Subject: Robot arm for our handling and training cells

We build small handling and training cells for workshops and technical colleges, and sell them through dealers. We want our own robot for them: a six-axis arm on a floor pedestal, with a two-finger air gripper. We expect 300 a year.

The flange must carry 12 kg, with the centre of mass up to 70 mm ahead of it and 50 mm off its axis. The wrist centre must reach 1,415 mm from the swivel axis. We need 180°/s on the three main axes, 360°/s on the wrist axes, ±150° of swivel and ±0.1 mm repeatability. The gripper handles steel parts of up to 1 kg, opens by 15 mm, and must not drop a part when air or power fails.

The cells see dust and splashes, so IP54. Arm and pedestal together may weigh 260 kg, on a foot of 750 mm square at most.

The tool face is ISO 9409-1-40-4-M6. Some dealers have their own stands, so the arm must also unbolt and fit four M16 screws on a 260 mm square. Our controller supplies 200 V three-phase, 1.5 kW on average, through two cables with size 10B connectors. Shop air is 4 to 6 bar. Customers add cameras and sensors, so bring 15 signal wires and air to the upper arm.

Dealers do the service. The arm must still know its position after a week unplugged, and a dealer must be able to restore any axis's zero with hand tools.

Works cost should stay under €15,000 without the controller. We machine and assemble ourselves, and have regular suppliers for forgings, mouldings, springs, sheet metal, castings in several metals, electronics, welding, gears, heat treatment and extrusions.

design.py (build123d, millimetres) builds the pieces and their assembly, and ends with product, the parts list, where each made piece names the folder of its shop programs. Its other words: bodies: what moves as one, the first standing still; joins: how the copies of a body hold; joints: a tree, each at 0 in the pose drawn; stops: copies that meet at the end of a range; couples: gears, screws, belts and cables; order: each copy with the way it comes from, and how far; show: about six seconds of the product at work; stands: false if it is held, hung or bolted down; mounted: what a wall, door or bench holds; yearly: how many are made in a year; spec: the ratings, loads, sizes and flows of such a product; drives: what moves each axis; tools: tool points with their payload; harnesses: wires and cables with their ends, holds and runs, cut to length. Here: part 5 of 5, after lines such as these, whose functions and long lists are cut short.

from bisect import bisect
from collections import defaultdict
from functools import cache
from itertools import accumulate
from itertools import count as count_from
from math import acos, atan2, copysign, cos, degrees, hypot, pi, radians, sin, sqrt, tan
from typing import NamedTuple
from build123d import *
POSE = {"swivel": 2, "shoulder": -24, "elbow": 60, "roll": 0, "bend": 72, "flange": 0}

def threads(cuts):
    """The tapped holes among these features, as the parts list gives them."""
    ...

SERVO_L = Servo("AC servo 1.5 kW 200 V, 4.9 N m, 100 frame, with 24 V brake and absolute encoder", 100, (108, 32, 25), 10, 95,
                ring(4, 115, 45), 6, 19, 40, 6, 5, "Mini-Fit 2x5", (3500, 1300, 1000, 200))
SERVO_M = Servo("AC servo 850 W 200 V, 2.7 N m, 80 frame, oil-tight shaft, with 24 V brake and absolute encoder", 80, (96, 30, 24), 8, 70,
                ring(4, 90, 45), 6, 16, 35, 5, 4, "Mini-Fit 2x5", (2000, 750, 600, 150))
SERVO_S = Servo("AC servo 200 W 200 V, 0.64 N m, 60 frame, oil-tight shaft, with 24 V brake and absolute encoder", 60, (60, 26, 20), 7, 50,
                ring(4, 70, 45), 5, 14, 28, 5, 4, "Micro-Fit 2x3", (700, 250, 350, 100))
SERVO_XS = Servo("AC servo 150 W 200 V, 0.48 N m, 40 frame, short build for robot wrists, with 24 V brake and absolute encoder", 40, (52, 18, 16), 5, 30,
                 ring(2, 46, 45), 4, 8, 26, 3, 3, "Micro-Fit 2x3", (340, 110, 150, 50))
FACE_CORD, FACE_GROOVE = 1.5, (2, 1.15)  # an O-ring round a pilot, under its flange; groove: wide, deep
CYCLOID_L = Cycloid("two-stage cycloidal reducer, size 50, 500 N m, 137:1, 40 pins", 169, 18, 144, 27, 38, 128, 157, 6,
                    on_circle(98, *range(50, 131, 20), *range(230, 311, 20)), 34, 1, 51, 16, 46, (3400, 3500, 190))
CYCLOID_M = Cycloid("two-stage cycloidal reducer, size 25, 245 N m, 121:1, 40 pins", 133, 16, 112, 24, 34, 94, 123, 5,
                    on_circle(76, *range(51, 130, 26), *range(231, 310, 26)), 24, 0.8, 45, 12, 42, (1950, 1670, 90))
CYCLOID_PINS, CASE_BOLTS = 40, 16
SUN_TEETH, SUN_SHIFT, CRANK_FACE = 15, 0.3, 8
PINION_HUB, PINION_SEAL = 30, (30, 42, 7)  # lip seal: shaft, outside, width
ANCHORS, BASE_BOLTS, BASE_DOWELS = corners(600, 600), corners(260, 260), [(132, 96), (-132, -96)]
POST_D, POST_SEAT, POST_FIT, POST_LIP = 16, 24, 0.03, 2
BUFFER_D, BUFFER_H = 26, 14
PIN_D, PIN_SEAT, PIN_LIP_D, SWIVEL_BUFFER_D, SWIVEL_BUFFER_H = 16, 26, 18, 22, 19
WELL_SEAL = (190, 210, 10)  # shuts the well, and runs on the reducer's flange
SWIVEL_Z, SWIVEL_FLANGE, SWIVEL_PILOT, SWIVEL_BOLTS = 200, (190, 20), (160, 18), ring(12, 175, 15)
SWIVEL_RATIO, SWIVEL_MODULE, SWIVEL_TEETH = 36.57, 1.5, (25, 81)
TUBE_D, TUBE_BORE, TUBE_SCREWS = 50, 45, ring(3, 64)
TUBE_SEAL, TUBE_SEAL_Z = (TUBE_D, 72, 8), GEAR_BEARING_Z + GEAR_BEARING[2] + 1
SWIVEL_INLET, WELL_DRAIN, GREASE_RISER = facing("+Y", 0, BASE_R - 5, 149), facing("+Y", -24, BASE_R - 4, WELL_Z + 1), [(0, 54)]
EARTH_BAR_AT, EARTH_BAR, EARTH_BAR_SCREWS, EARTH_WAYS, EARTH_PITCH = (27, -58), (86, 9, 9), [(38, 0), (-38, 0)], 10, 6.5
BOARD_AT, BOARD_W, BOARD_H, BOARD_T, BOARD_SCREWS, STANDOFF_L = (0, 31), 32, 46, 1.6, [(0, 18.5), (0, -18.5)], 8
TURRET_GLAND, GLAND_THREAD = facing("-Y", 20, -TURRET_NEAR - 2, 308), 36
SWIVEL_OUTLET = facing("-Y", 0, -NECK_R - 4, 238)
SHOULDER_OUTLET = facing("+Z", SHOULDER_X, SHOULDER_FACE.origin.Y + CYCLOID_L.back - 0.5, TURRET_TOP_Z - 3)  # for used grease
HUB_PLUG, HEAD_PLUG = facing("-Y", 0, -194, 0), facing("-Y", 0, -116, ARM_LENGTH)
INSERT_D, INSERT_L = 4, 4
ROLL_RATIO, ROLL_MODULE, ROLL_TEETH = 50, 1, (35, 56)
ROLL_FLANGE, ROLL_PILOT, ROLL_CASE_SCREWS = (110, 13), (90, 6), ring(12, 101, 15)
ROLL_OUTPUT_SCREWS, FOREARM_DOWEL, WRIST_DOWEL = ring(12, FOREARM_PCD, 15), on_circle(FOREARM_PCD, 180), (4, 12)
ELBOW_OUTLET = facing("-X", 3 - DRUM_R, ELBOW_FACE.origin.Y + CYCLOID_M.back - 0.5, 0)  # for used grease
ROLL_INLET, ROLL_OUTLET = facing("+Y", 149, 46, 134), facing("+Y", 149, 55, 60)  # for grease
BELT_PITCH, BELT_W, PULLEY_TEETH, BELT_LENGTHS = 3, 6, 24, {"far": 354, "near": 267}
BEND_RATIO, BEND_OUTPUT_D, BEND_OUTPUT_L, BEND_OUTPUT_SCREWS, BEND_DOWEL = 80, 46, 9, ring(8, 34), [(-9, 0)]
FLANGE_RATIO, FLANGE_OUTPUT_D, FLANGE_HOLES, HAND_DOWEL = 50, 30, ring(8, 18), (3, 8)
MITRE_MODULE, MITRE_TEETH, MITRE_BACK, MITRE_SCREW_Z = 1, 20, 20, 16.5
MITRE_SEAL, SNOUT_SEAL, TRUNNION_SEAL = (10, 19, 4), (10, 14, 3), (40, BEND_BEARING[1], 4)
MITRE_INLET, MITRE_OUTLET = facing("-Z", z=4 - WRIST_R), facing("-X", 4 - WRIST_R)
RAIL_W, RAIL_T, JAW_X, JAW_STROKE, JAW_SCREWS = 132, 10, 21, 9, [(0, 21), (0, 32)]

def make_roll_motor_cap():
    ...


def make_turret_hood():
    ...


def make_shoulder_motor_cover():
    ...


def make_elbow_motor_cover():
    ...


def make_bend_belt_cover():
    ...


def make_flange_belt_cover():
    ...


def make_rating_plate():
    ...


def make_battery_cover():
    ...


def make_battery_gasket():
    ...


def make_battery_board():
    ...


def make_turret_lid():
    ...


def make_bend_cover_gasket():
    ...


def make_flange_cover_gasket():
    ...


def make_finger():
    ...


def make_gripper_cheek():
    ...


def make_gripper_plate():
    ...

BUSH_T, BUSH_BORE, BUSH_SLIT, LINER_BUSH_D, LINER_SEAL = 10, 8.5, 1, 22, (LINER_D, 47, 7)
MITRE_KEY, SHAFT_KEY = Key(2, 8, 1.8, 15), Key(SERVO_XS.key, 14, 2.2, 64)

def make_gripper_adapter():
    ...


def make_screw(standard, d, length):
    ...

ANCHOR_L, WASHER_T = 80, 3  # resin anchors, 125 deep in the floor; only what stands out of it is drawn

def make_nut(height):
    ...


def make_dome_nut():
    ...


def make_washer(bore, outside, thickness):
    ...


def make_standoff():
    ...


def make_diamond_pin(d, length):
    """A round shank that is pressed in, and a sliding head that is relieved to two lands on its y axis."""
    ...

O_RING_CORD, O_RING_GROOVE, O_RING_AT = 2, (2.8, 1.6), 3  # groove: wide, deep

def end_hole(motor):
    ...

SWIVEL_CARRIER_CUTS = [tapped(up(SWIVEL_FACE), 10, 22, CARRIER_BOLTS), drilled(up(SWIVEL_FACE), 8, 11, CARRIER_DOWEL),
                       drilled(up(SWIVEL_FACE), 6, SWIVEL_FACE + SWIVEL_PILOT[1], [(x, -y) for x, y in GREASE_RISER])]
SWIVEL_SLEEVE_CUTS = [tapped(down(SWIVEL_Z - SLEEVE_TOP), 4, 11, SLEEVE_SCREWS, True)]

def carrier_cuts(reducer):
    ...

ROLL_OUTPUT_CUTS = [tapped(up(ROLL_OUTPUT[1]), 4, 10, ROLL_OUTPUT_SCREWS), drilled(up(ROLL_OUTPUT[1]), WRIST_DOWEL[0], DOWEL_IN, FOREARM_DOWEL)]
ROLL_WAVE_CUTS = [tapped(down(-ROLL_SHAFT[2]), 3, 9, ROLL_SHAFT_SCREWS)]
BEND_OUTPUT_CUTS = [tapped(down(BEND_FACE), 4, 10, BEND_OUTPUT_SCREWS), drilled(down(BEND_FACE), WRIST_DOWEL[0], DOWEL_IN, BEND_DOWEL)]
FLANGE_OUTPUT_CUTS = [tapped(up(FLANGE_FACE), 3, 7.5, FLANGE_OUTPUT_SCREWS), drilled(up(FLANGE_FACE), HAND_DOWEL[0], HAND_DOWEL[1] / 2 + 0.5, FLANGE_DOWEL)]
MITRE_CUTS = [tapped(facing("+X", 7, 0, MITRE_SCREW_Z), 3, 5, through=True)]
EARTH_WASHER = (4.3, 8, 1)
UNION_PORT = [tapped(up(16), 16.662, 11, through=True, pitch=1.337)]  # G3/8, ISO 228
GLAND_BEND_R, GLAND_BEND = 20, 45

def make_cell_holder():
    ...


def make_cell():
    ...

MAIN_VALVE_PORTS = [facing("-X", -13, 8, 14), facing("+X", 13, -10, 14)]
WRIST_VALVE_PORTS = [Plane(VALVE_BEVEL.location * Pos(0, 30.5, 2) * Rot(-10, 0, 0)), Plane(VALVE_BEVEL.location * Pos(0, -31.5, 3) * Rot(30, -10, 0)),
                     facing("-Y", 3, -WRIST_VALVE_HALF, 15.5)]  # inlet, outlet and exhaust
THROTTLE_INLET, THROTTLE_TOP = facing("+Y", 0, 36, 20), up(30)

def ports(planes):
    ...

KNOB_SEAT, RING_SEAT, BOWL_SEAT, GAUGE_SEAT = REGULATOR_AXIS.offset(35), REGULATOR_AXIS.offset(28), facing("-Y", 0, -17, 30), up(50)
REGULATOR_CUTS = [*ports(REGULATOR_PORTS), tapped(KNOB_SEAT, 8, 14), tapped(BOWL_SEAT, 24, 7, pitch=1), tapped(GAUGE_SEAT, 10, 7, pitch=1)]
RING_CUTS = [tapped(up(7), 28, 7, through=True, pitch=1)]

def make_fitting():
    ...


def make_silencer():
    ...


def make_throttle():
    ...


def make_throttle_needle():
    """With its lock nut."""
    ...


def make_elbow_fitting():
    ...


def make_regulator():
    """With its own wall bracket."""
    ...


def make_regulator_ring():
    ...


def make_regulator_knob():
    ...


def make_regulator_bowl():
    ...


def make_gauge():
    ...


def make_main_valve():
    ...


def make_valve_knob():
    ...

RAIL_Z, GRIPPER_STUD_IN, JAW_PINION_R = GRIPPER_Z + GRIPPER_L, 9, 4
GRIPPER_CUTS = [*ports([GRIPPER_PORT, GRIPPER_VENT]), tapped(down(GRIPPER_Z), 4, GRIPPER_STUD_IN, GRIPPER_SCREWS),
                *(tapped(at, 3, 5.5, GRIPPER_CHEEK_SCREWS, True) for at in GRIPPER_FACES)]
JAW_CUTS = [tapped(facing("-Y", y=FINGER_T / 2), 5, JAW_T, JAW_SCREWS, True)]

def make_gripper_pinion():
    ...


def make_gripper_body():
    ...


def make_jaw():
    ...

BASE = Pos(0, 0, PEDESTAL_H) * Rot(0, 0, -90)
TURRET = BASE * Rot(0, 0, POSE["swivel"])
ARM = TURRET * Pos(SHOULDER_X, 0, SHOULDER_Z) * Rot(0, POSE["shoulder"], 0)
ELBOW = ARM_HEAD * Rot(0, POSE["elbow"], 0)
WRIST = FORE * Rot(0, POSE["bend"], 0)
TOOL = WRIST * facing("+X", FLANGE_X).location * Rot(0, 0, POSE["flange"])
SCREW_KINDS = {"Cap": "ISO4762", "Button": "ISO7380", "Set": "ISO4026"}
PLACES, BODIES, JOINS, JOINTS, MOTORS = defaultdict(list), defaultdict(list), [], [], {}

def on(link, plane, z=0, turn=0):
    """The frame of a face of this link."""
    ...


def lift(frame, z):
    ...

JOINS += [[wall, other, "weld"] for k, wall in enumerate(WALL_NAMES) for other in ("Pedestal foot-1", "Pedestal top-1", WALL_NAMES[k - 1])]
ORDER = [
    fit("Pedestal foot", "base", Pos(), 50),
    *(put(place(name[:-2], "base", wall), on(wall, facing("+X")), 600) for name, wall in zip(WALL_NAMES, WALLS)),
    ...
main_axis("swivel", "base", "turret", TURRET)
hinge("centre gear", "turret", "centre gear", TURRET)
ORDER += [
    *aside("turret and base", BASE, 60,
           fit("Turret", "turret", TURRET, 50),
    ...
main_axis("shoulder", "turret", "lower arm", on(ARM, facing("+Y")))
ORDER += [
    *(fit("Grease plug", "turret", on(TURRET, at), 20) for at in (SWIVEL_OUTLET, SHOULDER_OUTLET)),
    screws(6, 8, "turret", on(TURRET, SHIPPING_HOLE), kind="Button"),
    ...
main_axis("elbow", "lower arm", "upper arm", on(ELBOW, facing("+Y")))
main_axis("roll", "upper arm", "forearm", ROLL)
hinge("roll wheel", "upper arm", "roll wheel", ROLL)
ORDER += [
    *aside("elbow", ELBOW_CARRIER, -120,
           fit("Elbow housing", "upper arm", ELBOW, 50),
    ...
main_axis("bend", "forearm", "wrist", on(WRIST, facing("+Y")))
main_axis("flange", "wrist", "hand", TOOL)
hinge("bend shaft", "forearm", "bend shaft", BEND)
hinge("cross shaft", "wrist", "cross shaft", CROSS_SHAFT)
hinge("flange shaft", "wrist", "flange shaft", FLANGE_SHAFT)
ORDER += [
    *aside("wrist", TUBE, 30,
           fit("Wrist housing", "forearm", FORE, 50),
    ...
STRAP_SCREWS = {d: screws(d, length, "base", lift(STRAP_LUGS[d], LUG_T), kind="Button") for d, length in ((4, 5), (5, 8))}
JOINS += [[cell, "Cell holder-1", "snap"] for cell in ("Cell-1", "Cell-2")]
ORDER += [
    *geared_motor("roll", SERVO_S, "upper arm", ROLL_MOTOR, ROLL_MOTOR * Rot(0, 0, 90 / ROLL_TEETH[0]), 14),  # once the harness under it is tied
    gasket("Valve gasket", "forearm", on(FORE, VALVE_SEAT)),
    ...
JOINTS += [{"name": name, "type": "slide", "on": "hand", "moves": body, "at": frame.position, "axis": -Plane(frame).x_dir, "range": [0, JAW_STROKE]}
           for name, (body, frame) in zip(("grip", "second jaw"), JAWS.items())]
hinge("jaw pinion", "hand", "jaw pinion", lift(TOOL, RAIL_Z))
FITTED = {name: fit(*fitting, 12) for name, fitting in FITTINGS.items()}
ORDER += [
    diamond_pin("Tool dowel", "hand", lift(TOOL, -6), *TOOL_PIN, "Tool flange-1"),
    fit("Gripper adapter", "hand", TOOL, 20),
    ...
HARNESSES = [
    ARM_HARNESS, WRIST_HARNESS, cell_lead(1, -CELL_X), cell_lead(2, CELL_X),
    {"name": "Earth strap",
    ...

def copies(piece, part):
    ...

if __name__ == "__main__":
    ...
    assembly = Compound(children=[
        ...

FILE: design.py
        *copies("Serrated washer", make_washer(*EARTH_WASHER)),  # Serrated washer
        *copies("Union nut", make_nut(8)),  # Union nut
        *copies("Battery gasket", make_battery_gasket()),  # Battery gasket
        *copies("Battery cover", make_battery_cover()),  # Battery cover
        *copies("Standoff", make_standoff()),  # Standoff
        *copies("Battery board", make_battery_board()),  # Battery board
        *copies("Cell holder", make_cell_holder()),  # Cell holder
        *copies("Cell", make_cell()),  # Cell
        *copies("Turret hood", make_turret_hood()),  # Turret hood
        *copies("Shoulder motor cover", make_shoulder_motor_cover()),  # Shoulder motor cover
        *copies("Turret lid", make_turret_lid()),  # Turret lid
        *copies("Elbow motor cover", make_elbow_motor_cover()),  # Elbow motor cover
        *copies("Roll motor cap", make_roll_motor_cap()),  # Roll motor cap
        *copies("Bend cover gasket", make_bend_cover_gasket()),  # Bend cover gasket
        *copies("Bend belt cover", make_bend_belt_cover()),  # Bend belt cover
        *copies("Flange cover gasket", make_flange_cover_gasket()),  # Flange cover gasket
        *copies("Flange belt cover", make_flange_belt_cover()),  # Flange belt cover
        *copies("Elbow fitting", make_elbow_fitting()),  # Elbow fitting
        *copies("Fitting", make_fitting()),  # Fitting
        *copies("Rotary fitting", make_fitting()),  # Rotary fitting
        *copies("Silencer", make_silencer()),  # Silencer
        *copies("Tool dowel", make_diamond_pin(6, 12)),  # Tool dowel
        *copies("Gripper adapter", make_gripper_adapter()),  # Gripper adapter
        *copies("Gripper plate", make_gripper_plate()),  # Gripper plate
        *copies("Gripper body", make_gripper_body()),  # Gripper body
        *copies("Gripper pinion", make_gripper_pinion()),  # Gripper pinion
        *copies("Gripper jaw", make_jaw()),  # Gripper jaw
        *copies("Dome nut", make_dome_nut()),  # Dome nut
        *copies("Finger", make_finger()),  # Finger
        *copies("Gripper cheek", make_gripper_cheek()),  # Gripper cheek
        *copies("Throttle", make_throttle()),  # Throttle
        *copies("Throttle needle", make_throttle_needle()),  # Throttle needle
        *copies("Regulator", make_regulator()),  # Regulator
        *copies("Regulator ring", make_regulator_ring()),  # Regulator ring
        *copies("Regulator knob", make_regulator_knob()),  # Regulator knob
        *copies("Regulator bowl", make_regulator_bowl()),  # Regulator bowl
        *copies("Gauge", make_gauge()),  # Gauge
        *copies("Main valve", make_main_valve()),  # Main valve
        *copies("Main valve knob", make_valve_knob()),  # Main valve knob
        *copies("Rating plate", make_rating_plate()),  # Rating plate
        *copies("Cap screw M3x10", make_screw("ISO4762", 3, 10)),  # Cap screw M3x10
        *copies("Cap screw M3x12", make_screw("ISO4762", 3, 12)),  # Cap screw M3x12
        *copies("Cap screw M3x16", make_screw("ISO4762", 3, 16)),  # Cap screw M3x16
        *copies("Cap screw M3x20", make_screw("ISO4762", 3, 20)),  # Cap screw M3x20
        *copies("Cap screw M3x25", make_screw("ISO4762", 3, 25)),  # Cap screw M3x25
        *copies("Cap screw M3x40", make_screw("ISO4762", 3, 40)),  # Cap screw M3x40
        *copies("Cap screw M4x10", make_screw("ISO4762", 4, 10)),  # Cap screw M4x10
        *copies("Cap screw M4x12", make_screw("ISO4762", 4, 12)),  # Cap screw M4x12
        *copies("Cap screw M4x14", make_screw("ISO4762", 4, 14)),  # Cap screw M4x14
        *copies("Cap screw M4x20", make_screw("ISO4762", 4, 20)),  # Cap screw M4x20
        *copies("Cap screw M4x30", make_screw("ISO4762", 4, 30)),  # Cap screw M4x30
        *copies("Cap screw M4x35", make_screw("ISO4762", 4, 35)),  # Cap screw M4x35
        *copies("Cap screw M4x40", make_screw("ISO4762", 4, 40)),  # Cap screw M4x40
        *copies("Cap screw M4x50", make_screw("ISO4762", 4, 50)),  # Cap screw M4x50
        *copies("Cap screw M5x10", make_screw("ISO4762", 5, 10)),  # Cap screw M5x10
        *copies("Cap screw M5x12", make_screw("ISO4762", 5, 12)),  # Cap screw M5x12
        *copies("Cap screw M5x14", make_screw("ISO4762", 5, 14)),  # Cap screw M5x14
        *copies("Cap screw M5x25", make_screw("ISO4762", 5, 25)),  # Cap screw M5x25
        *copies("Cap screw M5x55", make_screw("ISO4762", 5, 55)),  # Cap screw M5x55
        *copies("Cap screw M6x16", make_screw("ISO4762", 6, 16)),  # Cap screw M6x16
        *copies("Cap screw M6x18", make_screw("ISO4762", 6, 18)),  # Cap screw M6x18
        *copies("Cap screw M6x30", make_screw("ISO4762", 6, 30)),  # Cap screw M6x30
        *copies("Cap screw M8x30", make_screw("ISO4762", 8, 30)),  # Cap screw M8x30
        *copies("Cap screw M8x35", make_screw("ISO4762", 8, 35)),  # Cap screw M8x35
        *copies("Cap screw M10x35", make_screw("ISO4762", 10, 35)),  # Cap screw M10x35
        *copies("Cap screw M16x40", make_screw("ISO4762", 16, 40)),  # Cap screw M16x40
        *copies("Button screw M3x5", make_screw("ISO7380", 3, 5)),  # Button screw M3x5
        *copies("Button screw M3x6", make_screw("ISO7380", 3, 6)),  # Button screw M3x6
        *copies("Button screw M3x8", make_screw("ISO7380", 3, 8)),  # Button screw M3x8
        *copies("Button screw M4x5", make_screw("ISO7380", 4, 5)),  # Button screw M4x5
        *copies("Button screw M4x8", make_screw("ISO7380", 4, 8)),  # Button screw M4x8
        *copies("Button screw M4x10", make_screw("ISO7380", 4, 10)),  # Button screw M4x10
        *copies("Button screw M5x6", make_screw("ISO7380", 5, 6)),  # Button screw M5x6
        *copies("Button screw M5x8", make_screw("ISO7380", 5, 8)),  # Button screw M5x8
        *copies("Button screw M6x8", make_screw("ISO7380", 6, 8)),  # Button screw M6x8
        *copies("Set screw M3x3", make_screw("ISO4026", 3, 3)),  # Set screw M3x3
        *copies("Set screw M4x25", make_screw("ISO4026", 4, 25)),  # Set screw M4x25
        *copies("Set screw M5x6", make_screw("ISO4026", 5, 6)),  # Set screw M5x6
    ])


# ================================================================ the product
BLUE, GREY = "#1f47b0 paint", "#33383f paint"
MADE = {  # material: finish: pieces
    "cast iron": {BLUE: ["Base", "Turret"]},
    "aluminium A356": {BLUE: ["Lower arm", "Elbow housing", "Forearm tube", "Wrist housing", "Wrist body", "Turret hood", "Shoulder motor cover",
                              "Elbow motor cover", "Roll motor cap", "Bend belt cover", "Flange belt cover"]},
    "aluminium 6061-T6": {BLUE: ["Roll cover"], "anodised aluminium": ["Pulley", "Gripper plate", "Gripper cheek", "Finger"]},
    "mild steel S235": {GREY: ["Pedestal foot", "Pedestal front", "Pedestal wall", "Pedestal top"],
                        BLUE: ["Floor plate", "Connector plate"], "zinc steel": ["Motor plate"]},
    "steel DC01": {BLUE: ["Battery cover", "Turret lid"],
                   "zinc steel": ["Cable bracket", "Turret bracket", "Elbow bracket", "Bearing retainer", "Snout retainer", "End washer", "Pulley rim"]},
    "steel C45": {"steel": ["Trunnion", "Mitre shaft", "Bearing spacer", "Inner spacer"],
                  "zinc steel": ["Cable tube", "Roll liner", "Tool flange", "Gripper adapter"]},
    "case-hardening steel 16MnCr5": {"steel": ["Swivel pinion", "Shoulder pinion", "Elbow pinion", "Roll pinion"]},
    "alloy steel 42CrMo4": {"steel": ["Centre gear", "Roll wheel"], "blackened steel": ["Buffer post", "Stop pin"]},
    "PA6": {"#1f47b0 plastic": ["Conduit holder"], "black plastic": ["Conduit clamp"]},
    "rubber NBR": {"black rubber": ["Connector gasket", "Bend cover gasket", "Flange cover gasket", "Valve gasket", "Battery gasket",
                                   "Cable bush", "Liner bush"]},
    "brass C260": {"brass": ["Rating plate"]},
    "FR4": {"green plastic": ["Battery board"]}}


def bought(name, finish, material, grams, cuts=(), stud=(), at=Plane.XY):
    """An entry of the parts list; stud is the diameter, pitch and length of a male thread below the plane."""
    male = [{"male": True, "d": stud[0], "pitch": stud[1], "from": at.origin, "to": at.offset(-stud[2]).origin}] if stud else []
    return {"bought": name, "finish": finish, "material": material, "grams": grams, "threads": threads(cuts) + male}


def steel_unit(name, *parts):
    return {piece: bought(name, "steel", "steel", grams, *cuts) for piece, grams, *cuts in parts}


def o_ring(pilot):
    return {"bought": f"ORING {pilot - 2 * O_RING_GROOVE[1]:g}x{O_RING_CORD}"}


GRIPPER = "pneumatic gripper cylinder with rack and pinion, 32 mm bore, single-acting, spring-closed with 120 N, opened by 4 to 6 bar"
FILTER_REGULATOR = "air filter regulator, 0.5 to 8.5 bar, with bracket and locking knob"
HAND_VALVE, FLAT_SOLENOID = "3/2 hand air valve M5, with knob", "flat 3/2 solenoid air valve 24 V 1 W"
THROTTLE_UNIT = "one-way air throttle, banjo type, M5"
FLANGE_UNIT = f"flat strain wave reducer, size 17, {FLANGE_RATIO}:1, with sealed crossed-roller bearing"
PIECES = {
    **{piece: {"folder": piece.lower().replace(" ", "_"), "material": material, "finish": finish}
       for material, finishes in MADE.items() for finish, pieces in finishes.items() for piece in pieces},
    **{piece: {"bought": f"{SCREW_KINDS[piece.split()[0]]} {piece.split()[2]}"} for piece in PLACES if " screw M" in piece},
    **{f"Motor {part} {motor.frame}": bought(motor.name, finish, "steel", grams, end_hole(motor) * (part == "rotor"))
       for motor in (SERVO_L, SERVO_M, SERVO_S, SERVO_XS)
       for part, finish, grams in zip(("stator", "rotor", "brake", "encoder"), ("black paint", "steel", "dark grey paint", "#b02020 plastic"), motor.grams)},
    **steel_unit(f"hollow cycloidal reducer, 265 N m, {SWIVEL_RATIO}:1, with taper-roller main bearings for 1700 N m of tilt, output seal and ground flange",
                 ("Swivel reducer case", 3600), ("Swivel reducer carrier", 4300, SWIVEL_CARRIER_CUTS), ("Swivel reducer sleeve", 600, SWIVEL_SLEEVE_CUTS)),
    **{f"{axis} reducer {part}": bought(reducer.name, "steel", "steel", grams, carrier_cuts(reducer) * (part == "carrier"))
       for axis, reducer in (("Shoulder", CYCLOID_L), ("Elbow", CYCLOID_M)) for part, grams in zip(("case", "carrier", "crank"), reducer.grams)},
    **steel_unit(f"hollow strain wave reducer, size 25, {ROLL_RATIO}:1, sealed, with crossed-roller bearing", ("Roll reducer case", 850),
                 ("Roll reducer output", 900, ROLL_OUTPUT_CUTS), ("Roll wave generator", 350, ROLL_WAVE_CUTS)),
    **steel_unit(f"flat strain wave reducer, size 20, {BEND_RATIO}:1, sealed, with crossed-roller bearing", ("Bend reducer case", 290),
                 ("Bend reducer output", 270, BEND_OUTPUT_CUTS), ("Bend wave generator", 40, end_hole(SERVO_XS))),
    "Flange reducer case": bought(FLANGE_UNIT, BLUE, "steel", 400),
    **steel_unit(FLANGE_UNIT, ("Flange reducer output", 110, FLANGE_OUTPUT_CUTS), ("Flange wave generator", 60)),
    **steel_unit("ball bearing 6813, 65 x 85 x 10", ("Bearing 6813 inner ring", 50), ("Bearing 6813 outer ring", 80)),
    **steel_unit("sealed ball bearing 6807, 35 x 47 x 7", ("Bearing 6807 inner ring", 11), ("Bearing 6807 outer ring", 18)),
    "Bearing 688 inner ring": {"bought": "BEARING 688"},
    "Bearing 688 outer ring": {"bought": "BEARING 688"},
    "Mitre gear": bought(f"hardened mitre gear, module {MITRE_MODULE}, {MITRE_TEETH} teeth, with keyway", "blackened steel", "steel", 14, MITRE_CUTS),
    **{piece: bought(f"parallel key DIN 6885 A {key.size} x {key.size} x {key.length}", "steel", "steel", grams)
       for piece, key, grams in (("Mitre key", MITRE_KEY, 0.25), ("Shaft key", SHAFT_KEY, 1))},
    **{f"{axis} belt": bought(f"toothed belt {BELT_LENGTHS[side]}-3M-{BELT_W}", "black rubber", "rubber", 5) for side, axis in (("far", "Bend"), ("near", "Flange"))},
    **{piece: bought("NBR shaft seal {} x {} x {}".format(*size), "black rubber", "NBR rubber", grams) for piece, size, grams in (
        ("Cable tube seal", TUBE_SEAL, 22), ("Well seal", WELL_SEAL, 90), ("Pinion seal", PINION_SEAL, 8), ("Liner seal", LINER_SEAL, 12),
        ("Mitre seal", MITRE_SEAL, 2), ("Snout seal", SNOUT_SEAL, 0.5), ("Trunnion seal", TRUNNION_SEAL, 4))},
    **{piece: {"bought": f"ORING {d}x{FACE_CORD}"} for piece, d in (
        ("Motor O-ring 80", SERVO_M.pilot), ("Motor O-ring 60", SERVO_S.pilot), ("Cable tube O-ring", TUBE_D))},
    "Swivel O-ring": o_ring(SWIVEL_PILOT[0]),
    "Shoulder O-ring": o_ring(CYCLOID_L.body_d),
    "Elbow O-ring": o_ring(CYCLOID_M.body_d),
    "Roll O-ring": o_ring(ROLL_PILOT[0]),
    "Anchor stud": {"bought": f"ROD M16x{ANCHOR_L}"},
    "Anchor nut": {"bought": "ISO4032 M16"},
    "Union nut": {"bought": "ISO4035 M16x1.5"},
    "Washer": {"bought": "ISO7089 M16"},
    "Hub washer": {"bought": "ISO7089 M8"},
    "Serrated washer": bought("serrated lock washer DIN 6798 A 4.3", "zinc steel", "steel", 0.2),
    "Dome nut": {"bought": "DIN1587 M4", "finish": "blackened steel"},
    "Base dowel": {"bought": "ISO2338 12x24"},
    **{piece: bought("hardened diamond locating pin {} x {}, shank m6".format(*size), "steel", "steel", grams) for piece, size, grams in (
        ("Reducer dowel", (8, 20), 6.5), ("Tool dowel", (6, 12), 2.2), ("Wrist dowel", WRIST_DOWEL, 1), ("Hand dowel", HAND_DOWEL, 0.4))},
    "Standoff": {"bought": f"STANDOFF M3x{STANDOFF_L}"},
    "Grease plug": bought("screw plug DIN 908 M10x1", "zinc steel", "steel", 7, stud=(10, 1, 7)),
    "Buffer": bought(f"polyurethane rubber sleeve {BUFFER_D} x {POST_D} x {BUFFER_H}, 90 Shore A", "#e0b020 plastic", "polyurethane rubber", 11),
    "Swivel buffer": bought(f"polyurethane rubber sleeve {SWIVEL_BUFFER_D} x {PIN_D} x {SWIVEL_BUFFER_H}, 90 Shore A, black", "black plastic", "polyurethane rubber", 14),
    "Conduit gland": bought("conduit gland M36x1.5", "black plastic", "PA6", 20, stud=(GLAND_THREAD, 1.5, 9)),
    "Angled gland": bought(f"swivel conduit gland M36x1.5, {GLAND_BEND} degrees", "black plastic", "PA6", 26, stud=(GLAND_THREAD, 1.5, 9)),
    "Clamp insert": {"bought": f"INSERT M3x{INSERT_L}"},
    "Main socket": bought("heavy-duty panel socket, size 10B, 42 poles and earth, 250 V 10 A, with locking lever and coding pins", "grey paint", "aluminium", 180),
    "Earth bar": bought(f"earth terminal bar, {EARTH_WAYS} ways", "brass", "brass", 50),
    "User socket": bought("circular panel socket, 19 poles, 60 V 3 A, with cap", "nickel", "brass", 45),
    "Air union": bought("bulkhead union M16x1.5, G3/8 to 6 mm tube", "nickel", "brass", 45, UNION_PORT, stud=(16, 1.5, 12)),
    "Port plug": bought("screw plug G3/8 with seal", "nickel", "brass", 20, stud=(UNION_PORT[0].d, UNION_PORT[0].pitch, 9)),
    "Cell holder": bought("holder for two AA cells, with leads", "black plastic", "PP", 9),
    "Cell": bought("primary lithium cell ER14505, 3.6 V", "#6a3f9a plastic", "steel", 18),
    "Fitting": bought("push-in air fitting, M5 to 6 mm tube", "nickel", "brass", 6, stud=(5, 0.8, 4)),
    "Rotary fitting": bought("push-in rotary air fitting with ball bearing, M5 to 6 mm tube", "black plastic", "brass", 9, stud=(5, 0.8, 4)),
    "Silencer": bought("air silencer M5", "black plastic", "acetal", 1, stud=(5, 0.8, 4)),
    "Elbow fitting": bought("push-in swivel air elbow, M5 to 6 mm tube", "white plastic", "PBT", 7, stud=(5, 0.8, 4)),
    "Regulator": bought(FILTER_REGULATOR, "dark grey paint", "aluminium", 170, REGULATOR_CUTS, (28, 1, 7), KNOB_SEAT),
    "Regulator ring": bought(FILTER_REGULATOR, "#c0281e plastic", "acetal", 3, RING_CUTS),
    "Regulator knob": bought(FILTER_REGULATOR, "black plastic", "acetal", 15, stud=(8, 1.25, 11)),
    "Regulator bowl": bought(FILTER_REGULATOR, "clear", "PC", 15, stud=(24, 1, 5)),
    "Gauge": bought("pressure gauge 40 mm, 10 bar", "chrome", "steel", 50, stud=(10, 1, 5)),
    "Main valve": bought(HAND_VALVE, "aluminium", "aluminium", 90, ports(MAIN_VALVE_PORTS)),
    "Main valve knob": bought(HAND_VALVE, "black plastic", "PA6", 9),
    "Wrist valve": bought(FLAT_SOLENOID, "dark grey paint", "aluminium", 45, ports(WRIST_VALVE_PORTS)),
    "Wrist valve coil": bought(FLAT_SOLENOID, "black plastic", "PA6", 6),
    "Valve silencer": bought("sintered air silencer M5", "brass", "brass", 3, stud=(5, 0.8, 4)),
    "Throttle": bought(THROTTLE_UNIT, "white plastic", "PBT", 14, ports([THROTTLE_INLET]), (5, 0.8, 4)),
    "Throttle needle": bought(THROTTLE_UNIT, "brass", "brass", 12),
    "Gripper body": bought(GRIPPER, "anodised aluminium", "aluminium", 560, GRIPPER_CUTS),
    "Gripper pinion": bought(GRIPPER, "steel", "steel", 3),
    "Gripper jaw": bought(GRIPPER, "steel", "steel", 60, JAW_CUTS)}

# Each torque is the lesser of the reducer's rating and the motor's through the gearing, at 80% (cycloidal) or 70% (strain wave).
DRIVES = {"swivel": (255, 662, 220), "shoulder": (500, 1250, 200), "elbow": (245, 612, 220),  # N m rated, N m peak, degrees a second
          "roll": (35, 98, 410), "bend": (24, 51, 410), "flange": (11, 23, 610)}
# Inlet and outlet of the grease rooms of axes 1 to 4 and of the mitre gears; the air runs in the harnesses' tubes
GREASE_WAYS = [(on(BASE, SWIVEL_INLET), on(TURRET, SWIVEL_OUTLET)), (on(ARM, HUB_PLUG), on(TURRET, SHOULDER_OUTLET)),
               (on(ARM, HEAD_PLUG), on(ELBOW, ELBOW_OUTLET)), (on(ELBOW, ROLL_INLET), on(ELBOW, ROLL_OUTLET)),
               (on(WRIST, MITRE_INLET), on(WRIST, MITRE_OUTLET))]
ANCHOR_STUDS = [f"Anchor stud-{k + 1}" for k in range(len(ANCHORS))]


def couple(follows, drive, ratio, *between, **more):
    return {"follows": follows, "drive": drive, "ratio": ratio, "between": between, **more}


def cycloid_couples(axis, reducer, output, hand):
    """The cranks walk their discs round the pins, and the motor's pinion turns the cranks."""
    name, ratio = axis.title(), 1 + CYCLOID_PINS * reducer.crank_teeth / SUN_TEETH
    return [*(couple(f"{axis} crank {k}", axis, hand * CYCLOID_PINS, f"{name} reducer crank-{k}", f"{name} reducer {output}-1", unit=True) for k in (1, 2)),
            couple(f"{axis} rotor", f"{axis} crank 1", -ratio / CYCLOID_PINS, f"{name} pinion-1", f"{name} reducer crank-1")]


product = {
    "name": "Six-axis industrial robot arm on a pedestal",
    "yearly": 300,
    "pieces": PIECES,
    "bodies": BODIES,
    "joins": JOINS,
    "joints": sorted(JOINTS, key=lambda joint: joint["name"] not in POSE),
    "stops": [{"joint": "grip", "at": at, "between": ["Gripper jaw-1", "Gripper body-1"]} for at in (0, JAW_STROKE)],
    "couples": [
        couple("centre gear", "swivel", -SWIVEL_RATIO, "Swivel reducer sleeve-1", "Swivel reducer carrier-1", unit=True),
        couple("swivel rotor", "centre gear", SWIVEL_TEETH[1] / SWIVEL_TEETH[0], "Swivel pinion-1", "Centre gear-1"),
        *cycloid_couples("shoulder", CYCLOID_L, "carrier", 1),
        *cycloid_couples("elbow", CYCLOID_M, "case", -1),
        couple("roll wheel", "roll", -ROLL_RATIO, "Roll wave generator-1", "Roll reducer output-1", unit=True),
        couple("roll rotor", "roll wheel", -ROLL_TEETH[1] / ROLL_TEETH[0], "Roll pinion-1", "Roll wheel-1"),
        couple("bend shaft", "bend", -BEND_RATIO, "Bend wave generator-1", "Bend reducer output-1", unit=True),
        couple("bend rotor", "bend shaft", 1, "Pulley-3", "Pulley-1", belt="Bend belt-1"),
        couple("flange shaft", "flange", -FLANGE_RATIO, "Flange wave generator-1", "Flange reducer output-1", unit=True),
        couple("cross shaft", "flange shaft", -1, "Mitre gear-2", "Mitre gear-1"),
        # Motor 6 also turns one degree for each of axis 5; a couple has one drive only
        couple("flange rotor", "cross shaft", 1, "Pulley-4", "Pulley-2", belt="Flange belt-1"),
        couple("jaw pinion", "grip", degrees(1 / JAW_PINION_R), "Gripper pinion-1", "Gripper jaw-1", unit=True),
        couple("second jaw", "jaw pinion", radians(JAW_PINION_R), "Gripper jaw-2", "Gripper pinion-1", unit=True)],
    "drives": [
        *({"joint": axis, "by": [MOTORS[axis][2][0], MOTORS[axis][2][3]], "rated": rated, "peak": peak, "speed": speed, "brake": True,
           **({"with": "bend"} if axis == "flange" else {})} for axis, (rated, peak, speed) in DRIVES.items()),
        {"joint": "grip", "by": ["Gripper body-1", "Gripper jaw-1"], "rated": 120, "peak": 120, "speed": 60}],
    "tools": [{"on": "Tool flange-1", "at": TOOL.position, "payload_kg": 12}],
    "harnesses": HARNESSES,
    "order": ORDER,
    "show": [
        {"move": {"swivel": 75, "shoulder": 62, "elbow": -52, "bend": -28, "flange": 75}, "seconds": 1.4},
        {"move": {"grip": JAW_STROKE}, "seconds": 0.4},
        {"move": {"swivel": 0, "shoulder": 25, "elbow": -85, "roll": 90, "bend": -10, "flange": 0}, "seconds": 1.3},
        {"move": {"swivel": -100, "shoulder": 68, "elbow": -62, "roll": 0, "bend": -24, "flange": -100}, "seconds": 1.4},
        {"move": {"grip": 0}, "seconds": 0.4},
        {"move": dict.fromkeys(POSE, 0), "seconds": 1.4}],
    "stands": False,
    "mounted": ["Pedestal foot-1", *ANCHOR_STUDS],
    "spec": {"grams": 231300, "volts": 200, "watts": 1500, "ip": 54, "mates": [["Tool flange-1", "PCD 40"], ["Base-1", "holes 260"]],
             "flows": [{"of": "grease", "bar": 0.3, "in": lift(inlet, -13).position, "out": lift(outlet, -13).position} for inlet, outlet in GREASE_WAYS]},
}
